We fit out pallet warehouses, many of them cold stores, and we keep needing a transfer car: something that runs on floor rails, stops beside one fixed conveyor, takes a pallet on sideways and hands it to another. The ones we buy in are slow to get and don't like the cold. I'd like our own, about 150 a year. It works round the clock with no pauses for charging. Mid-priced: customers look at the cost, but a dead car stops their whole line.

Loads are EN 13698 and similar pallets up to 1,500 kg, 1,200 mm wide and 800, 1,000 or 1,200 mm deep. They come over broadside, with the bottom boards lying across the way they move. The conveyors carry them at 1,000 mm above the floor, and their ends face each other across a gap of 1,550 mm, so the car has to pass through that. A site gets 9.9 m of track, and the outermost stations are 6.5 m apart. I want 100 m/min loaded, 140 m/min empty, and 20 m/min for the hand-over, either way.

Stores run from -30 to +40 °C at 70% humidity. The customer gives us 400 V three-phase with earth, fused at 16 A, and a level-ish concrete floor. Electrics to EN 60204-1. The plant fences the area, but the car must still stop itself before the end of the track from full speed, whatever its normal control is doing, and it must not be able to climb off the rails. Everything together, track included, should stay under 1.3 t so an ordinary truck can unload it, and no length of rail over 5 m or it won't go through the doors.

## Design

**What 6.5 metres demands of the drive**

To reach 100 m/min (1.67 m/s) and stop again within 6.5 m, the car needs v²/s = 0.43 m/s². Empty, at 2.33 m/s, it needs 0.84 m/s². The track will weigh about 0.5 t, so the 1.3 t limit leaves 0.8 t for the car. Loaded that makes 2,300 kg: 990 N to accelerate and about 450 N of rolling drag at 2%, 1,440 N in all.

The worst load on the structure comes at hand-over. An 800 mm pallet can stand almost over one rail before the conveyor takes any of it, so one side must carry the whole 1,500 kg.

**Chains, because of the bottom boards**

Rollers would lie parallel to the pallet's bottom boards, which would drop between them. Chains cross the boards. Two chains leave a long unsupported span, so I use three, with the outer ones 1,075 mm apart. The strands are then 1,145 mm wide overall, inside the 1,200 mm pallet. Over the chain noses the deck measures 1,404 mm, which leaves 73 mm to each conveyor.

Each strand is an extruded 6063 beam with a polyethylene guide under 12B-1 chain with straight plates. The chain returns inside the beam and dips to a drive sprocket and a screw take-up. One 30 mm shaft drives all three, so the pallet stays square. At a friction of 0.2 the pallet needs 0.2 × 14,700 = 2,940 N. The 1.5 kW gearmotor gives 10 N m × 20 × 0.95 = 190 N m, or 4,150 N on the 15-tooth sprockets. At 71 rpm the chain runs 71 × 15 × 19.05 mm = 20 m/min.

**Two driven wheels and one guiding rail**

One driven wheel is simplest, but empty it carries only about a quarter of the car's expected 630 kg. At a grip of 0.5 it would brake with some 770 N, and the car would need over 2 m to stop. So both front wheels are driven, joined by a bought cardan shaft. A solid axle would need the welded frame to be true; the cardan shaft's joints and sliding spline take up its errors.

The travel gearmotor gives 10 N m × 15.7 × 0.96 on 200 mm wheels, 1,500 N. It runs at 87 Hz for 100 m/min and at 120 Hz for 140 m/min.

Flanged wheels on both rails would bind wherever the gauge varies. Four rollers embrace the far rail only, and the near wheels are free across theirs by about 3 mm. A steel hook at each beam end reaches under the rail's head with 3.5 mm of air, so the car cannot climb off.

**A frame sized by its wheels**

The side beams are 180 × 100 × 6 hollow sections in S355, with the wheels inside them. With the whole pallet on one beam, the moment at the front leg is 5,900 N × 0.52 m = 3,050 N m, only about 20 MPa. The 100 mm width is there for the 60 mm wheel hub and its bearings. The bored front end is a separate 450 mm box, butt-welded on, so the longest piece to be machined is 1.56 m and not 2 m.

**A rail that a hook can hold**

A solid bar gives a hook nothing to grip. I weld a 50 × 20 head, a 25 × 20 web and a 90 × 8 base from flat bar, 17 kg/m, with feet every 550 mm. The flat of the head is 44 mm wide, and the tread is 42. The rail comes in lengths of 2.75, 4.4 and 2.75 m. The feet sit on levelling anchors in slots, because the floor is only roughly level. They allow about 6 mm down and 4 mm up; a rougher floor needs longer ones, so its tolerance must be asked for.

**Power without pauses**

Batteries need charging and lose capacity in the cold. A trailing cable would flex at 140 m/min at -30 °C. An enclosed four-pole conductor line beside the far rail avoids both. Its slot is 10 mm wide and faces down, which keeps fingers out. Two carbon shoes run on each strip, so the earth holds if one lifts.

Cables leave the cabinet through nine glands and are clamped to the frame. The supply lead and the rear sensors' lead run inside the far beam. A 400 W heater faces a cabinet loss of about 10.5 W/K, so the inside stays near +8 °C in a store at -30 °C. Only the door's earth lead crosses a hinge.

**Knowing where it is, and stopping**

A wheel encoder alone would drift with slip, so a laser rangefinder on a fixed post gives the position and an infrared link carries the data. Photocells centre each pallet depth and watch for overhang.

Separately, a sensor meets a floor vane at mid-track, 3.8 m before the buffers touch at either end. From there a safety controller compares speed with a braking curve. It is set to 0.9 m/s², just above the 0.84 of the empty car's normal run. From 140 m/min that takes (2.33 m/s)² / (2 × 0.9 m/s²) = 3.0 m, and 0.2 m more for the brake's delay. Empty, it asks 0.9 × 630 = 570 N of front wheels that carry about 3,100 N, a grip of about 0.2, and loaded about the same. Braking towards the rear unloads these wheels, so tall loads need more; how much is still to be worked out. A curve that began only 1.4 m before the buffers would need about 0.3 loaded and nearly 0.5 empty. Vanes do stand there too, but to correct the measured distance, as wheels can slip. The 20 N m brake gives 20 × 15.7 / 0.1 = 3,140 N and, if the tyres hold, stops the loaded car in about 1.16 m. Empty, tyre grip sets the limit: at 0.5 it needs about 1.3 m. The end stops are sized for what the curve still allows, 0.3 m/s, or 50 J for each buffer.

**How 150 a year gets made**

That volume pays for no moulds or castings. Plates are laser-cut, channels and the cabinet folded, tubes and bars sawn, and axles turned. The strand beam earns its own extrusion die, because it combines screw slots, chain tunnel and guide seat. Gearmotors, wheels, bearings, chain, optics and switchgear are bought.

**Building and servicing**

The chassis is welded on a jig with mandrels through the axle bores, then painted. Wheels, cardan shaft, beam ends and travel gearmotor follow, then the cabinet. The deck is built apart: sprockets, plates and bearings are threaded onto the shaft, the strands are lowered in, the chains closed, and the whole bolted on and levelled on M20 studs. On site the car is set on its rails, and hooks, scrapers and end stops go on last. In service, a drive housing's cover comes off with the shaft in place, and the beam ends unbolt.

**Check against the brief**

- 1,500 kg payload: met for side beams and wheels, with about 590 kg on a rear wheel while running. At hand-over the rear wheel beside the conveyor can see about 1,040 kg, though standing still. A wheel rated for 1,000 would be slightly overloaded, so the rear ones are rated for 1,200, 15% above that load, at the same width of 50 mm. They are still to be tested, and the deck's bearers to be calculated.
- 9.9 m of track, stations 6.5 m apart: met, with about 7.2 m between the two points where the limit sensor trips. The optical post needs another 0.16 m beyond the rails.
- 100 and 140 m/min: met on dry rails. Loaded it takes 1,440 N of a 2,400 N peak, empty 650 N of 1,500 × 87/120 = 1,090 N. Frosted rails await the grip trial below. 20 m/min at hand-over: met by calculation.
- 1,000 mm height: met, adjustable. 1,550 mm gap: met at 1,404 mm. The mains lead enters the floor 820 mm from the track's middle, so no conveyor leg may stand there.
- Under 1.3 t: met at an estimated 1,140 kg. Longest rail 4.4 m: met.
- 400 V, 16 A: met; both motors and the heater draw about 10.4 A at rated load. Starting both motors together makes 10 + 5.1 + 1 = 16.1 A, which a 16 A fuse carries for the few seconds that it lasts.
- -30 to +40 °C and humidity: to be tested.
- EN 60204-1: designed for, to be tested.
- Stopping from full speed: missed on frosted rails as long as no trial has shown their grip, elsewhere to be tested. Only the front wheels brake, so even with the curve starting at mid-track the car needs a grip of about 0.2 or more, and frosted rails may not give it. The stops would not survive a full-speed crash. Test this first. A lower speed in cold stores would miss the brief, so if frosted rails give less, the rear wheels must brake too. Their brakes, with mounting and supply, would then have to be worked out; the model doesn't have them.
- Staying on the rails: met in shape, as the hooks' 3.5 mm of lift leaves the rollers beside the head. The hooks' strength has yet to be shown by a sum.
- Mid-range cost: not costed; the parts list must be priced before release.
- Round the clock: no charging pauses. Wear life isn't shown; it needs the buyer's hand-overs per hour.

Also open: the rail joints lie midway between feet. A running wheel of 5.8 kN would bend an unsupported rail end down by about 1 mm. The joint plate shares this, but its share must be calculated, or a foot added there. At no station should a wheel stand on a joint, so I need the station positions.

design.py (build123d, millimetres) builds the pieces and their assembly, and ends with product, the parts list, where each made piece names the folder of its shop programs. Its other words: bodies: what moves as one, the first standing still; joins: how the copies of a body hold; joints: a tree, each at 0 in the pose drawn; stops: copies that meet at the end of a range; couples: gears, screws, belts and cables; cables: drawn only; order: each copy with the way it comes from, and how far; show: about six seconds of the product at work; stands: false if it is held, hung or bolted down; mounted: what a wall, door or bench holds; carries: the load of its use; yearly: how many are made in a year; spec: the ratings, loads, sizes and flows of such a product; drives: what moves each axis; tools: tool points with their payload. Part 1 of 5:

FILE: design.py
"""Rail-guided pallet transfer shuttle: a car with a three-strand chain deck, 1,500 kg payload, on 9.9 m of track.

x runs along the rails toward the cabinet, y along the chains, z up from the floor.
"""
import math
from collections import defaultdict, namedtuple
from functools import cache

from build123d import *


# ---- Fasteners. Flange bolts are serrated. The M5 screws are bought with a nylon patch (DIN 267-28), as liquid would crack the plastic cases
# that they hold. Other machine screws and nuts get medium thread lock, unless a second nut locks them.
PITCH = {5: 0.8, 6: 1, 8: 1.25, 10: 1.5, 12: 1.75, 14: 2, 20: 2.5}  # ISO 261, coarse
CLEAR = {5: 5.5, 6: 6.6, 8: 9, 10: 11, 12: 13.5, 14: 15.5, 20: 22}  # ISO 273, medium
HEXAGON = {6: (10, 4, 5.2), 8: (13, 5.3, 6.8), 10: (16, 6.4, 8.4), 12: (18, 7.5, 10.8), 14: (21, 8.8, 12.8), 20: (30, 12.5, 18)}  # flats, head, nut
BUTTON = {5: (9.5, 2.75, 3), 6: (10.5, 3.3, 4)}  # ISO 7380: head, height, key
FLANGE_HEAD = (17.9, 1.8, 8.1)  # DIN 6921 M8: flange, its thickness, head height
COUNTERSINK = 13.4  # ISO 10642 M6
CLINCH_HOLE = 6.4  # for self-clinching nuts M5
PILOT, PILOT_CLEAR = 3.2, 4.5  # for tapping screws 4.2

# ---- Track
GAUGE = 900
TRACK_END = 4950
RAIL_JOINT, RAIL_GAP = 2200, 0.5
MID_RAIL, END_RAIL = 2 * RAIL_JOINT - 2 * RAIL_GAP, TRACK_END - RAIL_JOINT
BASE_W, BASE_T = 90, 8
HEAD_W, HEAD_H, HEAD_R = 50, 20, 3
WEB_W, WEB_H = 25, 20  # the car's hooks reach under the head
RAIL_WELD = 5  # leg of the fillet welds along the web: stitches of 50 in every 100, on both sides
FOOT_L, FOOT_W, FOOT_T = 65, 200, 10
FOOT_Z = 17
FOOT_PITCH, FEET, END_FOOT = 550, 18, 55
ANCHOR_Y, ANCHOR_H = 77, 44
ANCHOR_SLOT, ANCHOR_SHIFT, ANCHOR_WASHER = 18, 4, (30, 2.5)  # the anchors are drilled through the feet; the rail then shifts 7 across and 3 along
BASE_Z = FOOT_Z + FOOT_T
WEB_Z = BASE_Z + BASE_T
HEAD_Z = WEB_Z + WEB_H
RAIL_TOP = HEAD_Z + HEAD_H
JOINT_L, JOINT_W = 175, 105
JOINT_SCREW = (50, 34)  # from the joint, from the rail's middle
BOND_X = 1.5 * FOOT_PITCH  # the foot of each rail that carries its earth lug

# ---- End stops, from the rail's end
STOP_FRONT, STOP_BACK, STOP_T = -205, -15, 8
STOP_Z, STOP_HEEL, STOP_TOP = 38, 90, 275
STOP_BOLTS, STOP_BOLT_Z = (-187, -143, -35), HEAD_Z + HEAD_H / 2
PACKER_L, PACKER_T, PACKER_H = 186, 20, 30
STOP_INSIDE = HEAD_W / 2 + PACKER_T + 0.4
STRIKE_T, STRIKE_Z, STRIKE_TOP = 10, 78, 305
JACK_X, JACK_Z, JACK_BAR = -40, 96, (20, 30)
RAIL_END_W, RAIL_END_T, RAIL_END_TOP = 86, 12, 114

# ---- Conductor bar
BAR_Y, BAR_Z, BAR_END = 620, 150, 4400
BAR_W, BAR_H, BAR_WALL = 55, 88, 4
BAR_SLOT, COLLECTOR_NECK = 10, 8  # the slot in the underside keeps a finger from the strips, IP2X of EN 60529
COPPER_Z, COPPER_H, COPPER_T = (32, 62), 14, 2
BAR_POSTS = (-4020, -2365, -165, 2035, 4235)
BAR_JOINTS, FEED_X, CLIP_X, CAP_SCREW = (50, 3300), 3860, -2995, 70
FEED_GLAND = (-45, 10)  # of the mains lead
BAR_POST_Y, BAR_POST_H, BAR_POST = 690, 366, (60, 25)
BAR_BASE, BAR_ANCHOR = (165, 62, 6), 62
BRACKET_Z, BRACKET_T, BRACKET_W = 280, 4, 50
BRACKET_SCREW = (15, 254)
FLOOR_ANCHOR_H = 26

# ---- Limit cams
# A slow-down sensor meets the mid-track vane 3800 before the buffers touch, whichever way the car runs. From there the safety controller holds
# the speed under a braking curve of 0.9 m/s2, which with 0.1 s of delay takes 3260 from 140 m/min. The vanes 1400 before the buffers correct its count
# of the distance. After power-up the car creeps until the rear vane has set that count, as its slow-down sensor can meet no other.
# Where the tyres hold, the brake stops the loaded car from 100 m/min in 1160, and the empty one from 140 m/min in 1320.
# The limit sensor meets its vane 35 or more before the buffers; by then the curve allows 0.3 m/s, which is 50 J for each buffer.
CAMS_X, CAM_Y, VANE_L = (-3085, 4450), 280, 330  # the rear vane serves both sensors of its end
SLOW_CAM = (1680, 180)  # the slow-down vane of the front end, in a lane that the limit sensor never meets
MID_CAM_X = -675  # the mid-track vane, in the same lane: under its sensor when the car is midway between the stops
CAM_W, CAM_T, CAM_RISE = 70, 3, 54
CAM_STEPS = (122, 170, 208)  # half lengths: crown, ramps, whole
CAM_ANCHOR, CAM_SCREW = 190, (25, -8)

# ---- Optical post
POST_X, POST_Y, POST_H = 5050, -75, 1190
POST_W, POST_D, POST_LIP, POST_T = 90, 65, 20, 3
POST_FOOT, POST_FOOT_H, POST_PLATE_T = (112, 85, 8), 235, 6
POST_ANCHOR = (22, 55)
POST_BOLT_Z, CLAMP_PITCH = 150, 60
CLAMP_BAR, CLAMP_RIB = (75, 15, 160), (48, POST_T - 0.2)  # its rib fills the gap between the channel's lips
OPTIC_X, OPTIC_Y, OPTIC_Z, OPTIC_SCREW = 4960, 130, 1000, 60
OPTIC_BRACKET_T, OPTIC_BRACKET_H = 5, 170
FINDER_BRACKET_Z, FINDER_SCREWS = 930, ((-75, 985), (-130, 985))

# ---- Chassis
CAR_X, WHEELBASE = 1025, 1770
WHEEL_D, WHEEL_W, TREAD_W, HUB_D = 200, 50, 42, 175  # the tread lies within the flat of the rail's head
AXLE_Z = RAIL_TOP + WHEEL_D / 2
FRONT_X, REAR_X = CAR_X + WHEELBASE / 2, CAR_X - WHEELBASE / 2
BEAM_L, BEAM_W, BEAM_H, BEAM_T = 2010, 100, 180, 6
WHEEL_BOX_L = 450  # butt-welded on and ground flush, as the whole beam is longer than the mill travels
BEAM_DROP = 70  # underside below the axles
BEAM_Z = AXLE_Z - BEAM_DROP
BEAM_TOP = BEAM_Z + BEAM_H
BEAM_NOSE = (65, 90)  # the lower corners are cut away
WHEEL_SLOT = (215, 72)
WINDOW_X, WINDOW = -700, (70, 50)
BEAM_EXIT_D = 25  # the cables leave the far beam here
BEAM_TOOLING, BOX_TOOLING = [(-925, 80), (-780, -45), (-620, 80), (500, -45)], [(740, -45), (740, 80), (925, 80)]  # holes that hold them on the mill
TAB_L, TAB_T, TAB_SCREW = 50, 8, (20, 25)
TAB_NUT = (30, 72, 10)  # a tapped strip welded under the beam's top wall
BUFFER_PLATE_T, BUFFER_PLATE_Z = 12, 80
BUFFER_Z, BUFFER_D, BUFFER_L = 240, 80, 65
SCRAPER, SCRAPER_Z, SCRAPER_BOLT, SCRAPER_GAP = (76, 72, 5), 42, (25, 99), 3
SCRAPER_SET = 2  # its slots let it be set up or down
HOOK_T, HOOK_OUT, HOOK_GAP = 10, 46, 3.5
HOOK_CHAMFER = 3  # the toe clears the weld under the rail's head
STRIP_H, STRIP_T = 30, 5
ROLLER_BACK, GUIDE_PLATE, GUIDE_NOTCH, NOTCH_R = 30, (60, 180, 25), (18, 60), 11  # the notch clears the tyre
GUIDE_CHEEK, GUIDE_CHEEK_Z = (68, 10), (160, 266)  # two cheeks lead the rollers' moment into the beam's walls
CHEEK_BOLT_BACK, CHEEK_BOLT_Z = 52, (215, 250)
ROLLER_D, ROLLER_W, ROLLER_SHOULDER, ROLLER_STUD = 72, 29, 0.8, 49.5  # KRE 72: its stud stands beside the beam, where a key reaches it from above
ROLLER_THREAD, ROLLER_RACE, ROLLER_RIB, ROLLER_KEY = 24, 38, 44, 14
ROLLER_COLLAR, ROLLER_COLLAR_L, ROLLER_THROW = 28, 22, 1  # turning its eccentric collar sets the play on the rail
ROLLER_Y = (HEAD_W + ROLLER_D) / 2  # set to 0.5 of play on site; here both rollers touch
PAD_T, REAR_PAD, FRONT_PAD = 12, (-125, 135), (-195, 200)  # pad ends, from the leg's stud
FRONT_CROSS, FRONT_CROSS_AT = (100, 80, 6), (1790, 190)
CROSS_BACK = FRONT_CROSS_AT[0] - FRONT_CROSS[0] / 2
REAR_CROSS, REAR_CROSS_AT = (60, 60, 5), (400, 165)
REAR_CROSS_BACK = REAR_CROSS_AT[0] - REAR_CROSS[0] / 2
DUCT, DUCT_L = (40, 40, 2), 550
TOW_X, TOW_Y, TOW_ARM = 700, 545, (100, 160, 8)
TOW_PIN, TOW_EAR_T, TOW_FLOAT, TOW_LIFT = (10, 50), 12, 15, 8  # the collector's pin floats in the arm's slot, across and in height
TOW_EAR_Z = BEAM_Z + TOW_LIFT
COLLECTOR_WHEEL, COLLECTOR_PLAY = 16, 0.3
TRAVEL = (-(TRACK_END + STOP_FRONT - STRIKE_T) - (CAR_X - BEAM_L / 2 - BUFFER_PLATE_T - BUFFER_L),
          (TRACK_END + STOP_FRONT - STRIKE_T) - (CAR_X + BEAM_L / 2 + BUFFER_PLATE_T + BUFFER_L))

# ---- Wheel sets, along the axle from the rail's middle, outward positive
B6009, B6205, B6202 = (45, 75, 16), (25, 52, 15), (15, 35, 11)  # ISO 15: bore, outside, width
AXLE_D, COUPLING_BORE = 40, 30
AXLE_KEY, WHEEL_KEY, COUPLING_KEY = (12, 8, 63, 5), (12, 8, 50, 5), (8, 7, 36, 4)  # DIN 6885: width, height, length, depth in the shaft
HUB_L, HUB_BOSS, HUB_WEB, HUB_RIM = 60, 72, 16, 10
COLLAR_D, BEARING_AT = 53, 40
HOUSING_SEAT, HOUSING_D, HOUSING_T, HOUSING_SPIGOT, HOUSING_LIP, HOUSING_PCD = 85, 127, 10, 12, 66, 110
END_PLAY = 0.6  # the outer rings float, and take up the tolerance of tube and frame
CLIP_AT, CLIP_GROOVE, CLIP_SLOT, CLIP_T = BEARING_AT + B6009[2], 42.5, 1.85, 1.75  # DIN 471
STUB_IN, STUB_SHORT, STUB_LONG = -81, 62, 197
COUPLING_KEY_AT, GEARBOX_KEY_AT = -57, 140
COUPLING_D, COUPLING_PCD, COUPLING_PILOT = 90, 74.5, (47, 2)  # ISO 7646 flange 90
COUPLING_AT, COUPLING_T, COUPLING_RECESS, END_WASHER = -100, 12, (39, 15), (38, 8)
CARDAN_D, CARDAN_FLANGE_T, CARDAN_CROSS, CARDAN_EAR = 50, 8, 40, (20, 33, 30)  # tube; the cross from the flange; ears from, to, wide
CARDAN_L = GAUGE + 2 * COUPLING_AT
PIN_HEAD, PIN_CAP, CAP_GAP = (38, 6), (45, 6), 1.5
END_THREAD, PIN_THREAD = (12, 24), (10, 18)  # diameter, depth
SPACER_D = 32

# ---- Gearmotors: z along the motor, y along the hollow shaft toward the machine
Gearmotor = namedtuple("Gearmotor", "bore key width back front below above offset d fins cowl stub")
TRAVEL_GEAR = Gearmotor(40, AXLE_KEY, 135, 75, 95, 90, 170, 18, 168, 155, 175, 8)
DECK_GEAR = Gearmotor(30, (8, 7, 50, 4), 120, 70, 85, 70, 135, 10, 168, 155, 150, 10)
TRAVEL_GEAR_Y = -GAUGE / 2 - 70 - TRAVEL_GEAR.width / 2
BUSH_D, BUSH_FREE, TORQUE_T, TORQUE_IN = 40, 15, 10, 35  # the torque bolt lies TORQUE_IN below the motor flange
TORQUE_PLATE_T, SADDLE_TOE, SADDLE_RIDGE = 12, 10, 30  # the travel torque plate reaches over the beam's top as a saddle
SHOULDER_D, SHOULDER_L, SHOULDER_THREAD, SHOULDER_HEAD = 16, 40, (12, 18), (24, 10, 8)  # ISO 7379; thread and its length; head, height, key
LARGE_WASHER = (17, 50, 3)  # ISO 7093 M16
BUSH_FITTED = (SHOULDER_L - LARGE_WASHER[2] - TORQUE_PLATE_T) / 2  # the seated shoulder squeezes each buffer from BUSH_FREE to this
COVER_SCREW = 42
MOTOR_PLUG, MOTOR_SOCKET = (28, 55), (23, 12)  # M23

# ---- Upright and cabinet
UP_X, UP, UP_T = 1770, 40, 5
UP_Z = FRONT_CROSS_AT[1] + FRONT_CROSS[1] / 2
UP_Y, UP_SHORT_Y, UP_RAIL_Z, UP_HEAD_Z = 292, -50, 860, 1175
UP_HOLES, UP_HOLE_D = (880, 1100), 18
GUSSET = (88, 250, 6)
PANEL, PANEL_AT, PANEL_SCREW_Z = (286, 305, 4), (-167, 1048), (925, 1160)
FOIL, FOIL_AT = (196, 186, 1), (-162, 1064)
LIGHT_Y, LIGHT_Z, LIGHT_D, LIGHT_PCD = -356, UP_HEAD_Z, 72, 54
LIGHT_POLE, LIGHT_BASE, LIGHT_TIER, LIGHT_RING = 70, 100, 48, 12
LIGHT_BRACKET_T, LIGHT_BRACKET_W, LIGHT_SCREW_Z = 5, 70, (1030, 1140)
CAB_X, CAB_Z = UP_X + UP / 2, 240
CAB_W, CAB_H, CAB_D, CAB_T = 620, 640, 355, 1.5
CAB_FRAME, DOOR_D, DOOR_GAP = 25, 17, 1.5
SEAL_W, SEAL_IN = 10, 13  # its hollow bulb is squeezed by 3, which takes 100 N all round
DOOR_X = CAB_X + CAB_D + DOOR_GAP + DOOR_D
CAB_BOLT_Z, SEAL_WASHER = (360, 820), (8.4, 22, 3)
HINGE_Z, LOCK_Z, LOCK_Y, LOCK_TONGUE_T = (360, 760), (385, 735), -255, 3
LOCK_BACK = -DOOR_D - DOOR_GAP - CAB_T  # the tongues bear on the back of the frame
LOCK_RAMP = (3, 17, 4)  # from, to, rise: more than the seal is squeezed
HINGE_L, HINGE_CLIP = 30, (5, 11, 0.7)  # DIN 6799: groove, outside, thickness
MOUNT_W, MOUNT_T, MOUNT_RISE, MOUNT_Z = 530, 3, 20, (335, 848)
MOUNT_X = CAB_X + CAB_T + MOUNT_RISE + MOUNT_T
DIN_Z, DIN_L, DIN_SCREW = (400, 545), 490, 235  # EN 60715 rail 35 x 7.5
GLAND_Z, GLAND_HOLE = 285, 20.2
GLAND_Y = {"travel": -200, "encoder": -150, "light": -100, "resistor": -50, "link": 0, "deck": 50, "photocells": 100, "limit": 150, "supply": 200}
POWER_CABLE, SIGNAL_CABLE, CLIP_RISE = 11, 7, 25
CLIP_STUD = (5, 6)
GUSSET_CLIP_X, TALL_CLIP_Z, LOW_CLIP_Z, DECK_CLIP_Z, RAIL_CLIP_Y = UP_X + 8, 470, (470, 690), 520, (GLAND_Y["light"], GLAND_Y["link"])
BEAM_CLIP_X, CROSS_CLIP, BEARER_CLIP_X, PLATE_CLIP = 385, (345, 212), (890, 1130, 1370), (130, -115)
CROSS_LANE, SUPPLY_Z = CROSS_BACK - CLIP_RISE, AXLE_Z + 3
EARTH_AT, DOOR_EARTH_AT = (230, 322), (250, 600)
VENT, FAN_AT, OUTLET_AT = 92, (2000, 335), (1905, 785)  # in the far wall: cut-out, x and z
PANEL_HOLE = 22.3  # IEC 60947-5-1
SIDE_X, STOP_BUTTON_Z, KEYPAD_Z, ISOLATOR_Z = 2030, 800, 660, 500
RESET_X, OVERRIDE_X, RESET_Z = 2000, 2060, 578
HEATER, HEATER_AT, HEATER_SCREW = (90, 150, 85), (2060, -40), 90  # on the cabinet's floor
# Screwed to the mounting plate: y, z, width, height, depth
SCREWED = {"Travel inverter": (-180, 740, 105, 200, 175), "Deck inverter": (-55, 745, 80, 190, 150), "Controller": (130, 750, 180, 120, 75)}
# Clipped to the upper rail: y of each copy, width, depth
CLIPPED = {"Circuit breaker": ((190,), 54, 75), "Contactor": ((-180, -125), 45, 85), "Brake rectifier": ((-65, -35), 23, 75),
           "Safety controller": ((25,), 68, 120), "Power supply": ((100,), 50, 115), "Fan thermostat": ((144,), 33, 45)}
RESISTOR_Y, RESISTOR_SCREW = 60, 100
# Inductive sensors on the backs of the cross members
SENSORS = {"Limit sensor": [(CROSS_BACK, CAM_Y)], "Slow-down sensor": [(REAR_CROSS_BACK, CAM_Y), (REAR_CROSS_BACK, SLOW_CAM[1])]}
SENSOR_Z, SENSOR_SCREW, SENSOR_TEE, SENSOR_LEAD_Z = 175, 30, 18, AXLE_Z - 6

# ---- Deck
DECK_X, CHAIN_CENTRES = 850, 1075
STRANDS_X = (DECK_X - CHAIN_CENTRES / 2, DECK_X, DECK_X + CHAIN_CENTRES / 2)
STRAND_Z, STRAND_L, STRAND_W, STRAND_H = 862, 1236, 70, 128
LEG_Y, LEG_W, LEG_D, LEG_T, LEG_Z = 460, 100, 55, 5, 385
LEG_OUT = (CHAIN_CENTRES + STRAND_W) / 2
STUD_IN, STUD_L, SHOE_T = 30, 160, 12  # studs of class 8.8; a nut on either side of the shoe sets the height
LEG_FOOT, LEG_FOOT_SCREW = (220, 80, 10), (85, 22)
BEARER_H, BEARER_D, BEARER_LIP, BEARER_T, BEARER_L = 100, 45, 20, 4, 1145
BEARER_Z, LOW_RAIL_Z, BEARER_BOLT = STRAND_Z - BEARER_H / 2, 600, 16
TIE_Y, TIE_Z, TIE_H, TIE_D, TIE_T = 460, 885, 90, 40, 4
TIE_PLATE, TIE_SCREW = (98, 110, 6), 36
TIE_L = CHAIN_CENTRES / 2 - STRAND_W - 2 * TIE_PLATE[2]
CLAMP_PLATE, CLAMP_SCREW, CLAMP_LEG_SCREW = (156, 50, 5), 62, (22, -12)
TOE_L, TOE_W, TOE_BOLT, TOE_HEEL, TOE_RELIEF = 35, 32, 13, 8, 0.5

# ---- Strand, heights from the beam's underside
SLOT_Z, SLOT_OPEN, SLOT_ROOM, SLOT_LIP, SLOT_DEEP = (12, 60), 8.2, 14.4, 4.5, 12.2  # profile slot 8
CAVITY_W, WALL, FLOOR_T, GUIDE_Z = 40, 3, 4, 110
VOID_Z = SLOT_Z[1] + SLOT_ROOM / 2 + WALL
CHAIN_P, CHAIN_ROLLER, CHAIN_H, CHAIN_LINKS = 19.05, 12.07, 16.1, 184  # ISO 606 12B-1
CHAIN_WIDTHS = (11.68, 15.62, 19.2, 22.4)  # between inner plates, over them, over the outer plates, over the pins
CHAIN_PIN, CHAIN_LANE = 5.72, 30  # the lane clears the connecting link, whose clip stands 13 from the middle
DRIVE_TEETH, IDLER_TEETH, TOOTH_W = 15, 11, 11
DRIVE_OD, IDLER_OD, SPROCKET_HUB, SPROCKET_L = 99, 75, 55, 30
IDLER_R = CHAIN_P / 2 / math.sin(math.pi / IDLER_TEETH)
IDLER_HUB, IDLER_L = 46, 26  # a bearing in each end, against a shoulder
NOSE_Y, NOSE_Z, NOSE_R = 660, 96, 35
CHAIN_TOP = STRAND_Z + NOSE_Z + IDLER_R + CHAIN_H / 2
DEFLECTORS_Y, DEFLECTOR_Z = (-138, -22, 122), 28.4
TAKE_UP_Y, TAKE_UP_SLOT, TAKE_UP_BAR_Z = -80, (-175, -115), -255
YOKE, YOKE_L = (50, 120, 5), 35
SHAFT_Y, SHAFT_Z, SHAFT_D, SPROCKET_KEY = 50, -37, 30, (8, 7, 28, 4)
GUIDE_SCREWS, GUIDE_SCREW_PITCH = 4, 16  # they take the chain's drag on the guide, and are reached through the floor's window
GUIDE_SCREWS_Y = [SHAFT_Y + GUIDE_SCREW_PITCH * (k - (GUIDE_SCREWS - 1) / 2) for k in range(GUIDE_SCREWS)]
SHAFT_GROUND, SHAFT_RELIEF = SHAFT_D - 0.04, SHAFT_D - 0.2  # 30 f7 on the bare seats; hubs pass over the painted spans
CHEEK_T = (STRAND_W - CAVITY_W) / 2
TONGUE_L, TONGUE_H, TONGUE_T, TONGUE_SCREWS = 48, 42, 8.8, (14, 36)
TONGUE_Z = VOID_Z + 0.2 + TONGUE_H / 2
DISC_D, DISC_T, SLEEVE_D = 74, (CAVITY_W - CHAIN_LANE) / 2 - 0.1, 20
SLEEVE_L = (CAVITY_W - IDLER_L) / 2 - 0.1
IDLER_FLOAT = 1.6  # the yoke is raw tube, up to 1.5 narrower inside by EN 10219; the chain centres the idler
IDLER_SPACER_L = (YOKE[0] - 2 * YOKE[2] - IDLER_FLOAT - IDLER_L) / 2
RETURN_Y, RETURN_L, RETURN_W, RETURN_H, RETURN_SCREW_Z = 350, 310, 35, 50, 36
PLATE_W, PLATE_T, PLATE_Z, PLATE_SCREW_Y = 364, 6, (-332, 82), 166
GUARD_T, BAR, BARS_Z = 2, 20, (-300, -60)
BARS_Y = PLATE_W / 2 - 2 - GUARD_T - BAR / 2
DECK_GEAR_OUT = 58  # from the last strand, just beyond its bearing
DECK_GEAR_X = STRANDS_X[2] + STRAND_W / 2 + DECK_GEAR_OUT + DECK_GEAR.width / 2
ARM_EYE, ARM_PCD, ARM_ENDS = (SHAFT_Y + 250, sum(SLOT_Z) / 2), 80, (110, 64)  # the torque arm, 260 long, bears on the strand's beam
ARM_BLOCK, ARM_BUSH = (40, 76, 25), (22, 48)
SHAFT_X = (STRANDS_X[0] - 30, DECK_GEAR_X + DECK_GEAR.width / 2 - 8)
SHAFT_SPANS = ((STRANDS_X[0] + 85, STRANDS_X[1] - 85), (STRANDS_X[1] + 30, STRANDS_X[2] - 15))
SPROCKET_KEY_AT = (SPROCKET_L - TOOTH_W) / 2
#. A centred pallet covers both inner ones, which tell that it is aboard and centre the 800 side;
# the 1000 and the 1200 side lie centred between the two outer pairs, the last of which also watches for overhang
EYE_MARGIN = 10
EYES_Y = (800 / 2 - EYE_MARGIN, 1000 / 2 + EYE_MARGIN, 1200 / 2 + EYE_MARGIN)
EYE_Y, EYE_SPAN = (EYES_Y[2] + EYES_Y[1]) / 2, (EYES_Y[2] - EYES_Y[1]) / 2
EYE_SCREW, EYE_OUT, EYE_DROP, EYE_T, EYE_RIM, EYE_TAIL = 12, PLATE_T + CLIP_RISE, 20, 5, 17, 14
SENSOR_BOX, SENSOR_BOX_DROP, SENSOR_PLUG = (275, SLOT_Z[1]), 75, (15, 40)
SENSOR_SOCKETS = [(18 * (k - 2.5), EYE_OUT) for k in range(6)] + [(0, 11)]  # along the box and out from the strand: six cells and the trunk


# ==== Shared features

CUT = Mode.SUBTRACT
ON = (Align.CENTER, Align.CENTER, Align.MIN)
X, Y, Z = Vector(1, 0, 0), Vector(0, 1, 0), Vector(0, 0, 1)
BOTH = (-1, 1)


def at(x, y, z, up=Z, right=None):
    """A place whose own z points along up and whose own x along right."""
    return Plane((x, y, z), x_dir=right or (Y if abs(up.X) > 0.5 else X), z_dir=up).location


def block(x0, x1, y0, y1, z0, z1, mode=Mode.ADD):
    with Locations(((x0 + x1) / 2, (y0 + y1) / 2, (z0 + z1) / 2)):
        Box(abs(x1 - x0), abs(y1 - y0), abs(z1 - z0), mode=mode)


def rods(axis, spots, d, a, b, mode=Mode.ADD):
    """Cylinders along "x", "y" or "z" from a to b; spots give the other two coordinates in the order x, y, z."""
    k = "xyz".index(axis)
    with Locations(*[at(*p[:k], (a + b) / 2, *p[k:], (X, Y, Z)[k]) for p in spots]):
        Cylinder(d / 2, abs(b - a), mode=mode)


def drill(axis, spots, d, a=-3000, b=3000):
    rods(axis, spots, d, a, b, CUT)


def tap_blind(axis, spots, d, mouth, depth):
    """A blind thread with three pitches of tap drill beyond it; depth counts along the axis."""
    drill(axis, spots, d, mouth, mouth + depth)
    drill(axis, spots, round(d - PITCH[d], 1), mouth, mouth + depth + math.copysign(3 * PITCH[d], depth))


def ring_of(pcd, count=4, start=45):
    return [(pcd / 2 * math.cos(a), pcd / 2 * math.sin(a)) for a in (math.radians(start + 360 * k / count) for k in range(count))]


def mirrored(half):
    """A whole outline from its right half."""
    return [*half, *[(-u, v) for u, v in half[::-1] if u]]


def outline(points, r=0):
    with BuildSketch() as sketch:
        with BuildLine():
            Polyline(*points, close=True)
        make_face()
        if r:
            fillet(sketch.vertices(), r)
    face = sketch.sketch.face()
    return face if face.normal_at().Z > 0 else -face


def oblong(x0, x1, y0, y1, r=0):
    return outline([(x0, y0), (x1, y0), (x1, y1), (x0, y1)], r)


def centred(w, h, r=0):
    return oblong(-w / 2, w / 2, -h / 2, h / 2, r)


def prism(face, axis, a, b, mode=Mode.ADD):
    """Extrudes a sketch along an axis from a to b; the sketch's own axes are the other two, in the order x, y, z."""
    plane, way = {"x": (Plane.YZ, X), "y": (Plane.XZ, Y), "z": (Plane.XY, Z)}[axis]
    extrude(Pos(way * min(a, b)) * (plane * face), amount=abs(b - a), dir=way, mode=mode)


def plate(face, t, *holes):
    """A flat plate on z = 0; each of holes is (diameter, spots)."""
    with BuildPart() as p:
        prism(face, "z", 0, t)
        for d, spots in holes:
            drill("z", spots, d)
    return p.part


def folded(line, t, r):
    """The section of a sheet whose middle follows line, bent with inside radius r."""
    points = [Vector(*p) for p in line]
    ways = [(b - a).normalized() for a, b in zip(points, points[1:])]
    pairs = list(zip(ways[:1] + ways, ways + ways[-1:]))
    mitres = [Z.cross(a + b) / (1 + a.dot(b)) * t / 2 for a, b in pairs]
    with BuildSketch() as sketch:
        add(outline([p + m for p, m in zip(points, mitres)] + [p - m for p, m in zip(points, mitres)][::-1]))
        for p, m, (a, b) in list(zip(points, mitres, pairs))[1:-1]:
            inward = m * math.copysign(1, a.cross(b).Z)
            fillet(sketch.vertices().sort_by_distance(p + inward)[0], r)
            fillet(sketch.vertices().sort_by_distance(p - inward)[0], r + t)
    return sketch.sketch.face()


def channel(w, d, t, r, lip=0):
    """A folded channel, its back on the sketch's first axis."""
    u, v = (w - t) / 2, d - t / 2
    half = [(u, t / 2), (u, v), (w / 2 - lip, v)] if lip else [(u, t / 2), (u, d)]
    return folded([(-a, b) for a, b in half[::-1]] + half, t, r)


def hollow(w, h, wall):
    """EN 10219 hollow section, corners of twice the wall."""
    with BuildSketch() as sketch:
        RectangleRounded(w, h, 2 * wall)
        RectangleRounded(w - 2 * wall, h - 2 * wall, wall, mode=CUT)
    return sketch.sketch.face()


def spin(points, axis="z", mode=Mode.ADD):
    """Revolves a half section of (radius, place along the axis)."""
    revolve((Plane.XZ if axis == "z" else Plane.XY) * outline(points), Axis.Z if axis == "z" else Axis.Y, mode=mode)


def sleeve_section(bore, d, a, b, c=0.5):
    r, s = bore / 2, d / 2
    return [(r, a + c), (r + c, a), (s - c, a), (s, a + c), (s, b - c), (s - c, b), (r + c, b), (r, b - c)]


def sleeve(bore, d, length, c=0.5):
    with BuildPart() as p:
        spin(sleeve_section(bore, d, 0, length, c))
    return p.part


def slot(a, b, w):
    a, b = Vector(*a), Vector(*b)
    with BuildSketch() as sketch:
        SlotCenterPoint((a + b) / 2, b, w)
    return sketch.sketch.face()


def hexagon(flats):
    return outline(ring_of(flats / math.cos(math.pi / 6), 6, 0))


def keyway_top(d, key):
    return d / 2 - key[3] + key[1] + 0.3


def hub_keyway(d, key):
    block(0, keyway_top(d, key), -key[0] / 2, key[0] / 2, -200, 200, CUT)


def shaft_keyway(d, key, z):
    w, _, length, depth = key
    prism(slot((0, z - (length - w) / 2), (0, z + (length - w) / 2), w), "x", d / 2 - depth, d, CUT)


# ==== Standard parts

def make_bolt(d, length):
    with BuildPart() as p:
        prism(hexagon(HEXAGON[d][0]), "z", 0, HEXAGON[d][1])
        rods("z", [(0, 0)], d, -length, 0)
    return p.part


def make_flange_bolt(length):
    with BuildPart() as p:
        prism(hexagon(HEXAGON[8][0]), "z", 0, FLANGE_HEAD[2])
        rods("z", [(0, 0)], FLANGE_HEAD[0], 0, FLANGE_HEAD[1])
        rods("z", [(0, 0)], 8, -length, 0)
    return p.part


def make_button_screw(d, length):
    head, high, key = BUTTON[d]
    with BuildPart() as p:
        spin([(0, -length), (d / 2, -length), (d / 2, 0), (head / 2, 0), (head / 2, 0.7), (0.65 * key, high), (0, high)])
        prism(hexagon(key), "z", 0.8, high, CUT)
    return p.part


def make_countersunk_screw():
    with BuildPart() as p:
        spin([(0, -16), (3, -16), (3, 3 - COUNTERSINK / 2), (COUNTERSINK / 2, 0), (0, 0)])
        prism(hexagon(4), "z", -2.5, 0, CUT)
    return p.part


def make_tapping_screw(length):
    with BuildPart() as p:
        spin([(0, -length), (0.4, -length), (2.1, 3.4 - length), (2.1, 0), (4, 0), (4, 2), (2.6, 3.5), (0, 3.5)])
    return p.part


def make_set_screw(d, length):
    with BuildPart() as p:
        rods("z", [(0, 0)], d, -length, 0)
        prism(hexagon(d / 2), "z", -3.5, 0, CUT)
    return p.part


def make_stud(d, length):
    with BuildPart() as p:
        rods("z", [(0, 0)], d, -length, 0)
    return p.part


def make_nut(d, flats=None, high=None):
    return plate(hexagon(flats or HEXAGON[d][0]), high or HEXAGON[d][2], (d, [(0, 0)]))


def make_clinch_nut():
    with BuildPart() as p:
        spin([(2.5, -0.9), (CLINCH_HOLE / 2, -0.9), (CLINCH_HOLE / 2, 0), (4.35, 0), (4.35, 2), (2.5, 2)])
    return p.part


def make_sealing_washer():
    return sleeve(*SEAL_WASHER)


def make_cable_clip():
    """The cable runs along x."""
    with BuildPart() as p:
        rods("z", [(0, 0)], CLIP_STUD[0], -CLIP_STUD[1], 0)
        prism(hexagon(10), "z", 0, CLIP_RISE - POWER_CABLE / 2 - 1)
        rods("x", [(0, CLIP_RISE)], POWER_CABLE + 5, -4, 4)
        drill("x", [(0, CLIP_RISE)], POWER_CABLE + 1)
    return p.part


def make_anchor_nut():
    d, t = ANCHOR_WASHER
    with BuildPart() as p:
        rods("z", [(0, 0)], d, 0, t)
        prism(hexagon(HEXAGON[12][0]), "z", t, t + HEXAGON[12][2])
        drill("z", [(0, 0)], 12)
    return p.part


def make_levelling_anchor():
    """Only the part above the floor; the levelling nut on which the foot lies is drawn as one with the stud"""
    with BuildPart() as p:
        rods("z", [(0, 0)], 12, 0, ANCHOR_H)
        prism(hexagon(HEXAGON[12][0]), "z", FOOT_Z - HEXAGON[12][2], FOOT_Z)
        rods("z", [(0, 0)], ANCHOR_WASHER[0], FOOT_Z - ANCHOR_WASHER[1], FOOT_Z)
    return p.part


def make_slot_nut():
    with BuildPart() as p:
        prism(outline(mirrored([(4.3, -6.4), (6.75, -4), (6.75, 0), (3.9, 0), (3.9, 1.2)])), "x", -11, 11)
        drill("z", [(0, 0)], 8)
    return p.part


def make_key(key):
    w, h, length, _ = key
    return plate(slot((-(length - w) / 2, 0), ((length - w) / 2, 0), w), h)


def make_circlip():
    with BuildPart() as p:
        rods("z", [(0, 0)], 52, 0, CLIP_T)
        drill("z", [(0, 0)], CLIP_GROOVE)
        block(-2.8, 2.8, -30, 0, 0, CLIP_T, CUT)
    return p.part


def ball_race(size, gap=0):
    """The inner ring's shoulders and groove."""
    bore, d, w = size
    r, deep = bore / 2 + 0.16 * (d - bore) + gap, 0.05 * (d - bore)
    return [(r, w / 4 + gap), (r - deep, w / 4 + gap), (r - deep, 3 * w / 4 - gap), (r, 3 * w / 4 - gap)]


def make_inner_ring(size):
    (bore, _, w), race = size, ball_race(size)
    section = sleeve_section(bore, 2 * race[0][0], 0, w, 0.3)
    with BuildPart() as p:
        spin(section[:4] + race + section[4:])
    return p.part


def make_outer_ring(size):
    """With balls and seals, which lie below the faces."""
    (bore, d, w), race = size, ball_race(size, 0.03)
    r, s = race[0][0], d / 2 - 0.14 * (d - bore)
    with BuildPart() as p:
        spin([(r, 0.6), (s, 0.6), (s, 0), (d / 2 - 0.3, 0), (d / 2, 0.3), (d / 2, w - 0.3), (d / 2 - 0.3, w), (s, w), (s, w - 0.6), (r, w - 0.6), *race[::-1]])
    return p.part


# ==== Catalogue units

FLANGE_BEARING_UNIT_OVAL_A = 148  # length of the flange
FLANGE_BEARING_UNIT_OVAL_W = 80  # width of the flange
FLANGE_BEARING_UNIT_OVAL_E = 117  # bolt spacing
FLANGE_BEARING_UNIT_OVAL_HOLE = 16  # bolt hole
FLANGE_BEARING_UNIT_OVAL_G = 14  # flange thickness
FLANGE_BEARING_UNIT_OVAL_HUB = 31  # height of the housing
FLANGE_BEARING_UNIT_OVAL_I = 18  # height of the bearing's middle
FLANGE_BEARING_UNIT_OVAL_BORE = 30  # shaft diameter
FLANGE_BEARING_UNIT_OVAL_SEAT = 62  # ball seat of the insert
FLANGE_BEARING_UNIT_OVAL_B = 38.1  # inner ring's length
FLANGE_BEARING_UNIT_OVAL_SHORT = 15.9  # inner ring from the middle to its short end
FLANGE_BEARING_UNIT_OVAL_BO = 19  # insert's outer ring width
FLANGE_BEARING_UNIT_OVAL_RIM = 39.7  # inner ring's outside
FLANGE_BEARING_UNIT_OVAL_GRUB = 6  # two grub screws, 120 degrees apart
FLANGE_BEARING_UNIT_OVAL_KEY = 3  # hexagon key for them
FLANGE_BEARING_UNIT_OVAL_END = 5  # grub screws from the long end


def make_flange_bearing_unit_oval_housing():
    with BuildPart() as housing:
        with BuildSketch():
            Circle(FLANGE_BEARING_UNIT_OVAL_W / 2)
            with Locations((-FLANGE_BEARING_UNIT_OVAL_E / 2, 0), (FLANGE_BEARING_UNIT_OVAL_E / 2, 0)):
                Circle((FLANGE_BEARING_UNIT_OVAL_A - FLANGE_BEARING_UNIT_OVAL_E) / 2)
            make_hull()
        extrude(amount=FLANGE_BEARING_UNIT_OVAL_G)
        fillet(housing.edges().group_by(Axis.Z)[-1], 1.5)
        with Locations((0, 0, FLANGE_BEARING_UNIT_OVAL_G)):
            Cone(FLANGE_BEARING_UNIT_OVAL_W / 2 - 2, 0.46 * FLANGE_BEARING_UNIT_OVAL_W, FLANGE_BEARING_UNIT_OVAL_HUB - FLANGE_BEARING_UNIT_OVAL_G, align=(Align.CENTER, Align.CENTER, Align.MIN))
        with Locations(Pos(0, 0, (FLANGE_BEARING_UNIT_OVAL_G + FLANGE_BEARING_UNIT_OVAL_HUB) / 2 + 1) * Rot(0, 0, -50) * Rot(0, 90, 0)):  # the grease nipple
            Cylinder(3.5, FLANGE_BEARING_UNIT_OVAL_W / 2 + 4, align=(Align.CENTER, Align.CENTER, Align.MIN))
            Cylinder(2.2, FLANGE_BEARING_UNIT_OVAL_W / 2 + 8, align=(Align.CENTER, Align.CENTER, Align.MIN))
        with Locations((0, 0, FLANGE_BEARING_UNIT_OVAL_I)):
            Sphere(FLANGE_BEARING_UNIT_OVAL_SEAT / 2 + 0.05, mode=Mode.SUBTRACT)  # the insert swivels in this seat
        with Locations((0, 0, FLANGE_BEARING_UNIT_OVAL_I / 2)):
            Box(FLANGE_BEARING_UNIT_OVAL_SEAT + 0.1, FLANGE_BEARING_UNIT_OVAL_BO + 0.6, FLANGE_BEARING_UNIT_OVAL_I, mode=Mode.SUBTRACT)  # the insert goes in here, turned on edge
        Cylinder(0.43 * FLANGE_BEARING_UNIT_OVAL_W, 0.7 * FLANGE_BEARING_UNIT_OVAL_G, mode=Mode.SUBTRACT)  # the back is hollow
        with Locations((-FLANGE_BEARING_UNIT_OVAL_E / 2, 0), (FLANGE_BEARING_UNIT_OVAL_E / 2, 0)):
            Cylinder(FLANGE_BEARING_UNIT_OVAL_HOLE / 2, 3 * FLANGE_BEARING_UNIT_OVAL_G, mode=Mode.SUBTRACT)
    return housing.part


def make_flange_bearing_unit_oval_outer_ring():
    with BuildPart() as ring:
        Sphere(FLANGE_BEARING_UNIT_OVAL_SEAT / 2)
        Cylinder(FLANGE_BEARING_UNIT_OVAL_SEAT, FLANGE_BEARING_UNIT_OVAL_BO, mode=Mode.INTERSECT)
        Cylinder(FLANGE_BEARING_UNIT_OVAL_RIM / 2 + 0.05, FLANGE_BEARING_UNIT_OVAL_BO, mode=Mode.SUBTRACT)
        with Locations((0, 0, -FLANGE_BEARING_UNIT_OVAL_BO / 2), (0, 0, FLANGE_BEARING_UNIT_OVAL_BO / 2)):
            Cylinder(0.2 * FLANGE_BEARING_UNIT_OVAL_RIM + 0.3 * FLANGE_BEARING_UNIT_OVAL_SEAT, 2.4, mode=Mode.SUBTRACT)  # the seals lie a little deep
    return Pos(0, 0, FLANGE_BEARING_UNIT_OVAL_I) * ring.part


def make_flange_bearing_unit_oval_inner_ring():
    with BuildPart() as ring:
        Cylinder(FLANGE_BEARING_UNIT_OVAL_RIM / 2, FLANGE_BEARING_UNIT_OVAL_B, align=(Align.CENTER, Align.CENTER, Align.MIN))
        chamfer(ring.edges().filter_by(GeomType.CIRCLE), 0.6)
        Cylinder(FLANGE_BEARING_UNIT_OVAL_BORE / 2, 3 * FLANGE_BEARING_UNIT_OVAL_B, mode=Mode.SUBTRACT)
        for turn in (-100, 20):
            side = Pos(0, 0, FLANGE_BEARING_UNIT_OVAL_B - FLANGE_BEARING_UNIT_OVAL_END) * Rot(0, 0, turn) * Pos(FLANGE_BEARING_UNIT_OVAL_RIM / 2, 0, 0) * Rot(0, 90, 0)
            with Locations(side):
                Cylinder(FLANGE_BEARING_UNIT_OVAL_GRUB / 2, 1.6, mode=Mode.SUBTRACT)  # a grub screw, just under the surface
            with BuildSketch(Plane(side)):
                RegularPolygon(FLANGE_BEARING_UNIT_OVAL_KEY / math.sqrt(3), 6)
            extrude(amount=-3, mode=Mode.SUBTRACT)
    return Pos(0, 0, FLANGE_BEARING_UNIT_OVAL_I - FLANGE_BEARING_UNIT_OVAL_SHORT) * ring.part


EMERGENCY_STOP_D = 22  # threaded body in the hole
EMERGENCY_STOP_COLLAR = 29.5  # collar diameter
EMERGENCY_STOP_COLLAR_H = 11  # collar height
EMERGENCY_STOP_HEAD = 40  # mushroom head diameter
EMERGENCY_STOP_HEAD_H = 19  # head height
EMERGENCY_STOP_RISE = 39  # head's top above the panel, without a key
EMERGENCY_STOP_TRAVEL = 5  # travel to the latch
EMERGENCY_STOP_KEY_D = 0  # lock barrel in the head, 0 for twist release
EMERGENCY_STOP_PANEL = 2  # panel thickness that it is drawn for
EMERGENCY_STOP_MAX_PANEL = 5  # thickest panel
EMERGENCY_STOP_NUT = 29  # fixing ring diameter
EMERGENCY_STOP_NUT_H = 6  # fixing ring height
EMERGENCY_STOP_DEEP = 47  # depth behind the panel's front, without solder tabs
EMERGENCY_STOP_BLOCK_W = 10  # width of one contact block
EMERGENCY_STOP_BLOCK_L = 38  # length of the contact blocks
EMERGENCY_STOP_BLOCKS = 2  # contact blocks side by side
EMERGENCY_STOP_SCREW = 5.5  # head of a terminal screw, turned from behind (0: solder tabs)
EMERGENCY_STOP_TERM_W = 0  # solder tab's width (0: screw terminals)
EMERGENCY_STOP_TERM_T = 0  # solder tab's thickness
EMERGENCY_STOP_TERM_L = 0  # solder tab's length


def make_emergency_stop_body():
    with BuildPart() as body:
        Cylinder(EMERGENCY_STOP_COLLAR / 2, EMERGENCY_STOP_COLLAR_H, align=(Align.CENTER, Align.CENTER, Align.MIN))
        fillet(body.edges().group_by(Axis.Z)[-1], 1.2)
        Cylinder(EMERGENCY_STOP_D / 2, EMERGENCY_STOP_MAX_PANEL + EMERGENCY_STOP_NUT_H + 2, rotation=(180, 0, 0), align=(Align.CENTER, Align.CENTER, Align.MIN))
        with Locations((0, 0, EMERGENCY_STOP_COLLAR_H)):
            Cylinder(0.41 * EMERGENCY_STOP_D + 0.15, 2 * EMERGENCY_STOP_TRAVEL + 2, mode=Mode.SUBTRACT)  # the head's stem slides here
    return body.part


def make_emergency_stop_head():
    with BuildPart() as head:
        with Locations((0, 0, EMERGENCY_STOP_RISE - EMERGENCY_STOP_HEAD_H / 2)):
            Cylinder(EMERGENCY_STOP_HEAD / 2, EMERGENCY_STOP_HEAD_H)
        fillet(head.edges().group_by(Axis.Z)[-1], 0.5 * EMERGENCY_STOP_HEAD_H)
        fillet(head.edges().group_by(Axis.Z)[0], 1.5)
        with Locations((0, 0, EMERGENCY_STOP_COLLAR_H - 0.8)):
            Cylinder(0.41 * EMERGENCY_STOP_D, EMERGENCY_STOP_RISE - EMERGENCY_STOP_COLLAR_H - 2, align=(Align.CENTER, Align.CENTER, Align.MIN))
        if EMERGENCY_STOP_KEY_D:
            with Locations((0, 0, EMERGENCY_STOP_RISE - 1)):
                Cylinder(EMERGENCY_STOP_KEY_D / 2, 5, align=(Align.CENTER, Align.CENTER, Align.MIN))
            with Locations((0, 0, EMERGENCY_STOP_RISE + 4)):
                Box(2, 0.55 * EMERGENCY_STOP_KEY_D, 6, mode=Mode.SUBTRACT)  # keyway
        else:
            with BuildSketch(Plane.XY.offset(EMERGENCY_STOP_RISE)):  # arrows that show the way to turn
                for a in (0, 120, 240):
                    SlotArc(CenterArc((0, 0), 0.19 * EMERGENCY_STOP_HEAD, a, 60), 0.035 * EMERGENCY_STOP_HEAD)
                    with Locations(Location((0.19 * EMERGENCY_STOP_HEAD * math.cos(math.radians(a)), 0.19 * EMERGENCY_STOP_HEAD * math.sin(math.radians(a)), 0), (0, 0, a + 30))):
                        RegularPolygon(0.07 * EMERGENCY_STOP_HEAD, 3)
            extrude(amount=-0.7, mode=Mode.SUBTRACT)
    return head.part


def make_emergency_stop_nut():
    with BuildPart() as nut:
        with Locations((0, 0, -EMERGENCY_STOP_PANEL - EMERGENCY_STOP_NUT_H / 2)):
            Cylinder(EMERGENCY_STOP_NUT / 2, EMERGENCY_STOP_NUT_H)
            with PolarLocations(EMERGENCY_STOP_NUT / 2, 12):
                Cylinder(0.05 * EMERGENCY_STOP_NUT, EMERGENCY_STOP_NUT_H, mode=Mode.SUBTRACT)
            Cylinder(EMERGENCY_STOP_D / 2, EMERGENCY_STOP_NUT_H, mode=Mode.SUBTRACT)
    return nut.part


def make_emergency_stop_contacts():
    top = -EMERGENCY_STOP_MAX_PANEL - EMERGENCY_STOP_NUT_H - 2
    with BuildPart() as contacts:
        with Locations((0, 0, top - 3)):
            Box(EMERGENCY_STOP_COLLAR, EMERGENCY_STOP_COLLAR, 6)  # coupling on the body's end
        fillet(contacts.edges().filter_by(Axis.Z), 2)
        with Locations((0, 0, (top - 6 - EMERGENCY_STOP_DEEP) / 2)):
            with GridLocations(EMERGENCY_STOP_BLOCK_W, 0, EMERGENCY_STOP_BLOCKS, 1):
                Box(EMERGENCY_STOP_BLOCK_W - 0.3, EMERGENCY_STOP_BLOCK_L, EMERGENCY_STOP_DEEP + top - 6)
        if EMERGENCY_STOP_SCREW:
            with GridLocations(EMERGENCY_STOP_BLOCK_W, EMERGENCY_STOP_BLOCK_L, EMERGENCY_STOP_BLOCKS, 2):
                with Locations((0, 0, 8 - EMERGENCY_STOP_DEEP)):
                    Box(4.5, 12, 4.5, mode=Mode.SUBTRACT)  # the wire goes in at the block's end
            with GridLocations(EMERGENCY_STOP_BLOCK_W, EMERGENCY_STOP_BLOCK_L - 10, EMERGENCY_STOP_BLOCKS, 2):
                with Locations((0, 0, -EMERGENCY_STOP_DEEP)):
                    Cylinder(EMERGENCY_STOP_SCREW / 2 + 0.5, 6, mode=Mode.SUBTRACT)
                with Locations((0, 0, 2.2 - EMERGENCY_STOP_DEEP)):
                    Cylinder(EMERGENCY_STOP_SCREW / 2, 2.4)  # terminal screw, sunk
                with Locations((0, 0, 1 - EMERGENCY_STOP_DEEP)):
                    Box(EMERGENCY_STOP_SCREW, 1, 1.6, mode=Mode.SUBTRACT)
        else:
            with Locations((0, 0, -EMERGENCY_STOP_DEEP - EMERGENCY_STOP_TERM_L / 2)):
                with GridLocations(EMERGENCY_STOP_BLOCK_W, EMERGENCY_STOP_BLOCK_L - 1.6 * EMERGENCY_STOP_TERM_W, EMERGENCY_STOP_BLOCKS, 2):
                    Box(EMERGENCY_STOP_TERM_W, EMERGENCY_STOP_TERM_T, EMERGENCY_STOP_TERM_L)
    return contacts.part


CABLE_GLAND_D = 20  # entry thread, major diameter
CABLE_GLAND_TL = 9  # length of the entry thread, from the hexagon
CABLE_GLAND_RING = 1  # sealing ring under the hexagon, squeezed
CABLE_GLAND_S = 25  # spanner size of body and dome nut
CABLE_GLAND_H = 27  # height above the panel, tightened
CABLE_GLAND_HEX = 6.5  # top of the body's hexagon above the panel
CABLE_GLAND_NECK = 21.2  # neck inside the dome nut
CABLE_GLAND_SEAL = 17.2  # outside of the seal
CABLE_GLAND_CMAX = 13  # thickest cable
CABLE_GLAND_NS = 26  # spanner size of the locknut
CABLE_GLAND_NT = 6  # thickness of the locknut

CABLE_GLAND_PANEL = 2  # panel between sealing ring and locknut, as drawn


def cable_gland_helper(s, z, h):
    with BuildPart() as hexagon:
        with Locations((0, 0, z)):
            Cylinder(0.578 * s, h, align=(Align.CENTER, Align.CENTER, Align.MIN))
        chamfer(hexagon.faces().sort_by(Axis.Z)[-1].edges(), 0.05 * s)
        with BuildSketch(Plane.XY.offset(z)):
            RegularPolygon(s / 2, 6, major_radius=False)
        extrude(amount=h, mode=Mode.INTERSECT)
    return hexagon.part


def make_cable_gland_body():
    r, top, end = CABLE_GLAND_D / 2, 0.66 * CABLE_GLAND_H, CABLE_GLAND_RING - CABLE_GLAND_TL
    with BuildPart() as body:
        add(cable_gland_helper(CABLE_GLAND_S, CABLE_GLAND_RING, CABLE_GLAND_HEX - CABLE_GLAND_RING))
        with BuildSketch(Plane.XZ):  # entry thread below, neck for the dome nut above
            Polygon((0, end), (r - 0.7, end), (r, end + 0.7), (r, CABLE_GLAND_RING + 0.5), (CABLE_GLAND_NECK / 2, CABLE_GLAND_RING + 0.5), (CABLE_GLAND_NECK / 2, top), (0, top), align=None)
        revolve(axis=Axis.Z)
        with BuildSketch(Plane.XZ):  # cable bore, and the pocket of the seal
            Polygon((0, -CABLE_GLAND_TL - 1), (CABLE_GLAND_CMAX / 2 + 0.4, -CABLE_GLAND_TL - 1), (CABLE_GLAND_CMAX / 2 + 0.4, CABLE_GLAND_HEX), (CABLE_GLAND_SEAL / 2, CABLE_GLAND_HEX), (CABLE_GLAND_SEAL / 2, top + 1), (0, top + 1), align=None)
        revolve(axis=Axis.Z, mode=Mode.SUBTRACT)
    return body.part


def make_cable_gland_seal():
    with BuildPart() as seal:
        with BuildSketch(Plane.XZ):
            Polygon((CABLE_GLAND_CMAX / 2, CABLE_GLAND_HEX), (CABLE_GLAND_SEAL / 2 - 0.05, CABLE_GLAND_HEX), (CABLE_GLAND_SEAL / 2 - 0.05, 0.7 * CABLE_GLAND_H), (CABLE_GLAND_CMAX / 2 + 0.6, 0.93 * CABLE_GLAND_H), (CABLE_GLAND_CMAX / 2, 0.93 * CABLE_GLAND_H), align=None)
        revolve(axis=Axis.Z)
        with BuildSketch():  # the sealing ring under the hexagon
            Circle(CABLE_GLAND_S / 2)
            Circle(CABLE_GLAND_D / 2 + 0.1, mode=Mode.SUBTRACT)
        extrude(amount=CABLE_GLAND_RING)
    return seal.part


def make_cable_gland_dome_nut():
    low, mouth = CABLE_GLAND_HEX + 1, CABLE_GLAND_CMAX / 2 + 0.7
    with BuildPart() as nut:
        add(cable_gland_helper(CABLE_GLAND_S, low, 0.64 * CABLE_GLAND_H - low))
        with BuildSketch(Plane.XZ):  # the rounded dome
            with BuildLine():
                Polyline((0, low), (0.48 * CABLE_GLAND_S, low), (0.48 * CABLE_GLAND_S, 0.7 * CABLE_GLAND_H))
                RadiusArc((0.48 * CABLE_GLAND_S, 0.7 * CABLE_GLAND_H), (mouth + 0.5, CABLE_GLAND_H), -0.42 * CABLE_GLAND_S)
                Polyline((mouth + 0.5, CABLE_GLAND_H), (0, CABLE_GLAND_H), (0, low))
            make_face()
        revolve(axis=Axis.Z)
        with BuildSketch(Plane.XZ):  # thread, then the cone that squeezes the seal
            Polygon((0, low - 1), (CABLE_GLAND_NECK / 2 + 0.05, low - 1), (CABLE_GLAND_NECK / 2 + 0.05, 0.67 * CABLE_GLAND_H), (CABLE_GLAND_SEAL / 2, 0.7 * CABLE_GLAND_H + 0.1), (mouth, 0.93 * CABLE_GLAND_H), (mouth, CABLE_GLAND_H + 1), (0, CABLE_GLAND_H + 1), align=None)
        revolve(axis=Axis.Z, mode=Mode.SUBTRACT)
    return nut.part


def make_cable_gland_locknut():
    with BuildPart() as nut:
        add(cable_gland_helper(CABLE_GLAND_NS, CABLE_GLAND_PANEL, CABLE_GLAND_NT), rotation=(180, 0, 0))
        Cylinder(CABLE_GLAND_D / 2 + 0.05, 4 * CABLE_GLAND_H, mode=Mode.SUBTRACT)
    return nut.part


# ==== Track

def rail_base(length, joints):
    spots = [(x, s * JOINT_SCREW[1]) for x in joints for s in BOTH]
    with BuildPart() as p:
        Box(length, BASE_W, BASE_T, align=ON)
        with Locations(*[(x, y, BASE_T) for x, y in spots]):
            CounterSinkHole(CLEAR[6] / 2, COUNTERSINK / 2, counter_sink_angle=90)
    return p.part


def make_middle_rail_base():
    return rail_base(MID_RAIL, [s * (RAIL_JOINT - JOINT_SCREW[0]) for s in BOTH])


def make_end_rail_base():
    return rail_base(END_RAIL, [JOINT_SCREW[0] - END_RAIL / 2])


def make_middle_rail_web():
    with BuildPart() as p:
        Box(MID_RAIL, WEB_W, WEB_H, align=ON)
    return p.part


def make_end_rail_web():
    with BuildPart() as p:
        Box(END_RAIL, WEB_W, WEB_H, align=ON)
    return p.part


def rail_head(length):
    prism(oblong(-HEAD_W / 2, HEAD_W / 2, 0, HEAD_H, HEAD_R), "x", -length / 2, length / 2)


def make_middle_rail_head():
    with BuildPart() as p:
        rail_head(MID_RAIL)
    return p.part


def make_end_rail_head():
    with BuildPart() as p:
        rail_head(END_RAIL)
        drill("y", [(END_RAIL / 2 + x, STOP_BOLT_Z - HEAD_Z) for x in STOP_BOLTS], CLEAR[12])
    return p.part


def make_rail_foot():
    with BuildPart() as p:
        prism(centred(FOOT_L, FOOT_W, 3), "z", 0, FOOT_T)
        for s in BOTH:
            prism(slot((0, s * ANCHOR_Y - ANCHOR_SHIFT), (0, s * ANCHOR_Y + ANCHOR_SHIFT), ANCHOR_SLOT), "z", 0, FOOT_T, CUT)
    return p.part


def make_rail_joint_plate():
    return plate(centred(JOINT_L, JOINT_W, 3), FOOT_T, (6, [(e * JOINT_SCREW[0], s * JOINT_SCREW[1]) for e in BOTH for s in BOTH]))


def make_rail_end_plate():
    return plate(oblong(-RAIL_END_W / 2, RAIL_END_W / 2, BASE_Z - JACK_Z, RAIL_END_TOP - JACK_Z, 3), RAIL_END_T, (12, [(0, 0)]))


def make_stop_cheek():
    corners = [(STOP_FRONT, STOP_Z), (STOP_BACK - 8, STOP_Z), (STOP_BACK, STOP_Z + 8), (STOP_BACK, STOP_HEEL), (STOP_FRONT + 12, STOP_TOP), (STOP_FRONT, STOP_TOP)]
    return plate(outline(corners), STOP_T, (CLEAR[12], [(x, STOP_BOLT_Z) for x in STOP_BOLTS]))


def make_stop_packer():
    middle = (STOP_FRONT + STOP_BACK) / 2
    with BuildPart() as p:
        Box(PACKER_L, PACKER_T, PACKER_H)
        drill("y", [(x - middle, 0) for x in STOP_BOLTS], CLEAR[12])
    return p.part


def make_stop_strike_plate():
    half, high = STOP_INSIDE + STOP_T, STRIKE_TOP - STRIKE_Z
    return plate(outline(mirrored([(half, 0), (half, high - 25), (half - 22, high)]), 3), STRIKE_T)


def make_stop_jack_bar():
    with BuildPart() as p:
        Box(*JACK_BAR, 2 * STOP_INSIDE)
    return p.part


def make_limit_ramp():
    crown, ramp, whole = CAM_STEPS
    low, high = CAM_T / 2, CAM_RISE + CAM_T / 2
    with BuildPart() as p:
        prism(folded([(-whole, low), (-ramp, low), (-crown, high), (crown, high), (ramp, low), (whole, low)], CAM_T, CAM_T), "y", -CAM_W / 2, CAM_W / 2)
        drill("z", [(s * CAM_ANCHOR, 0) for s in BOTH], CLEAR[12])
        drill("z", [(s * CAM_SCREW[0], CAM_SCREW[1]) for s in BOTH], CLEAR[6])
        for s in BOTH:
            prism(slot((s * 35, 22), (s * 105, 22), 9), "z", 0, 2 * CAM_RISE, CUT)
    return p.part


def make_limit_vane():
    side = -CAM_W / 2 - 5
    with BuildPart() as p:
        prism(folded([(10, CAM_T / 2), (side, CAM_T / 2), (side, -34)], CAM_T, CAM_T), "x", -VANE_L / 2, VANE_L / 2)
        for s in BOTH:
            prism(outline([(s * 45, -34), (s * 55, -24), (s * VANE_L / 2, -24), (s * VANE_L / 2, -34)]), "y", side - 5, side + 5, CUT)
        drill("z", [(s * CAM_SCREW[0], CAM_SCREW[1]) for s in BOTH], CLEAR[6])
    return p.part


# ==== Conductor bar

def make_conductor_post_base():
    return plate(centred(*BAR_BASE[:2], 3), BAR_BASE[2], (CLEAR[12], [(s * BAR_ANCHOR, 0) for s in BOTH]))


def make_conductor_post():
    with BuildPart() as p:
        Box(*BAR_POST, BAR_POST_H, align=ON)
        tap_blind("y", [(s * BRACKET_SCREW[0], BRACKET_SCREW[1] - BAR_BASE[2]) for s in BOTH], 6, -BAR_POST[1] / 2, 12)
    return p.part


def make_hanger_bracket():
    back = BAR_POST_Y - BAR_POST[1] / 2 - BAR_Y - BRACKET_T / 2
    with BuildPart() as p:
        prism(folded([(-20, BRACKET_T / 2), (back, BRACKET_T / 2), (back, -38)], BRACKET_T, BRACKET_T), "x", -BRACKET_W / 2, BRACKET_W / 2)
        drill("y", [(s * BRACKET_SCREW[0], BRACKET_SCREW[1] - BRACKET_Z) for s in BOTH], CLEAR[6])
        drill("z", [(0, 0)], CLEAR[8])
    return p.part


def bar_room(x0, x1):
    """Clears the conductor housing and the collector's way from a fitting."""
    block(x0, x1, -BAR_W / 2, BAR_W / 2, 0, BAR_H, CUT)
    block(x0, x1, -20, 20, -60, 0, CUT)
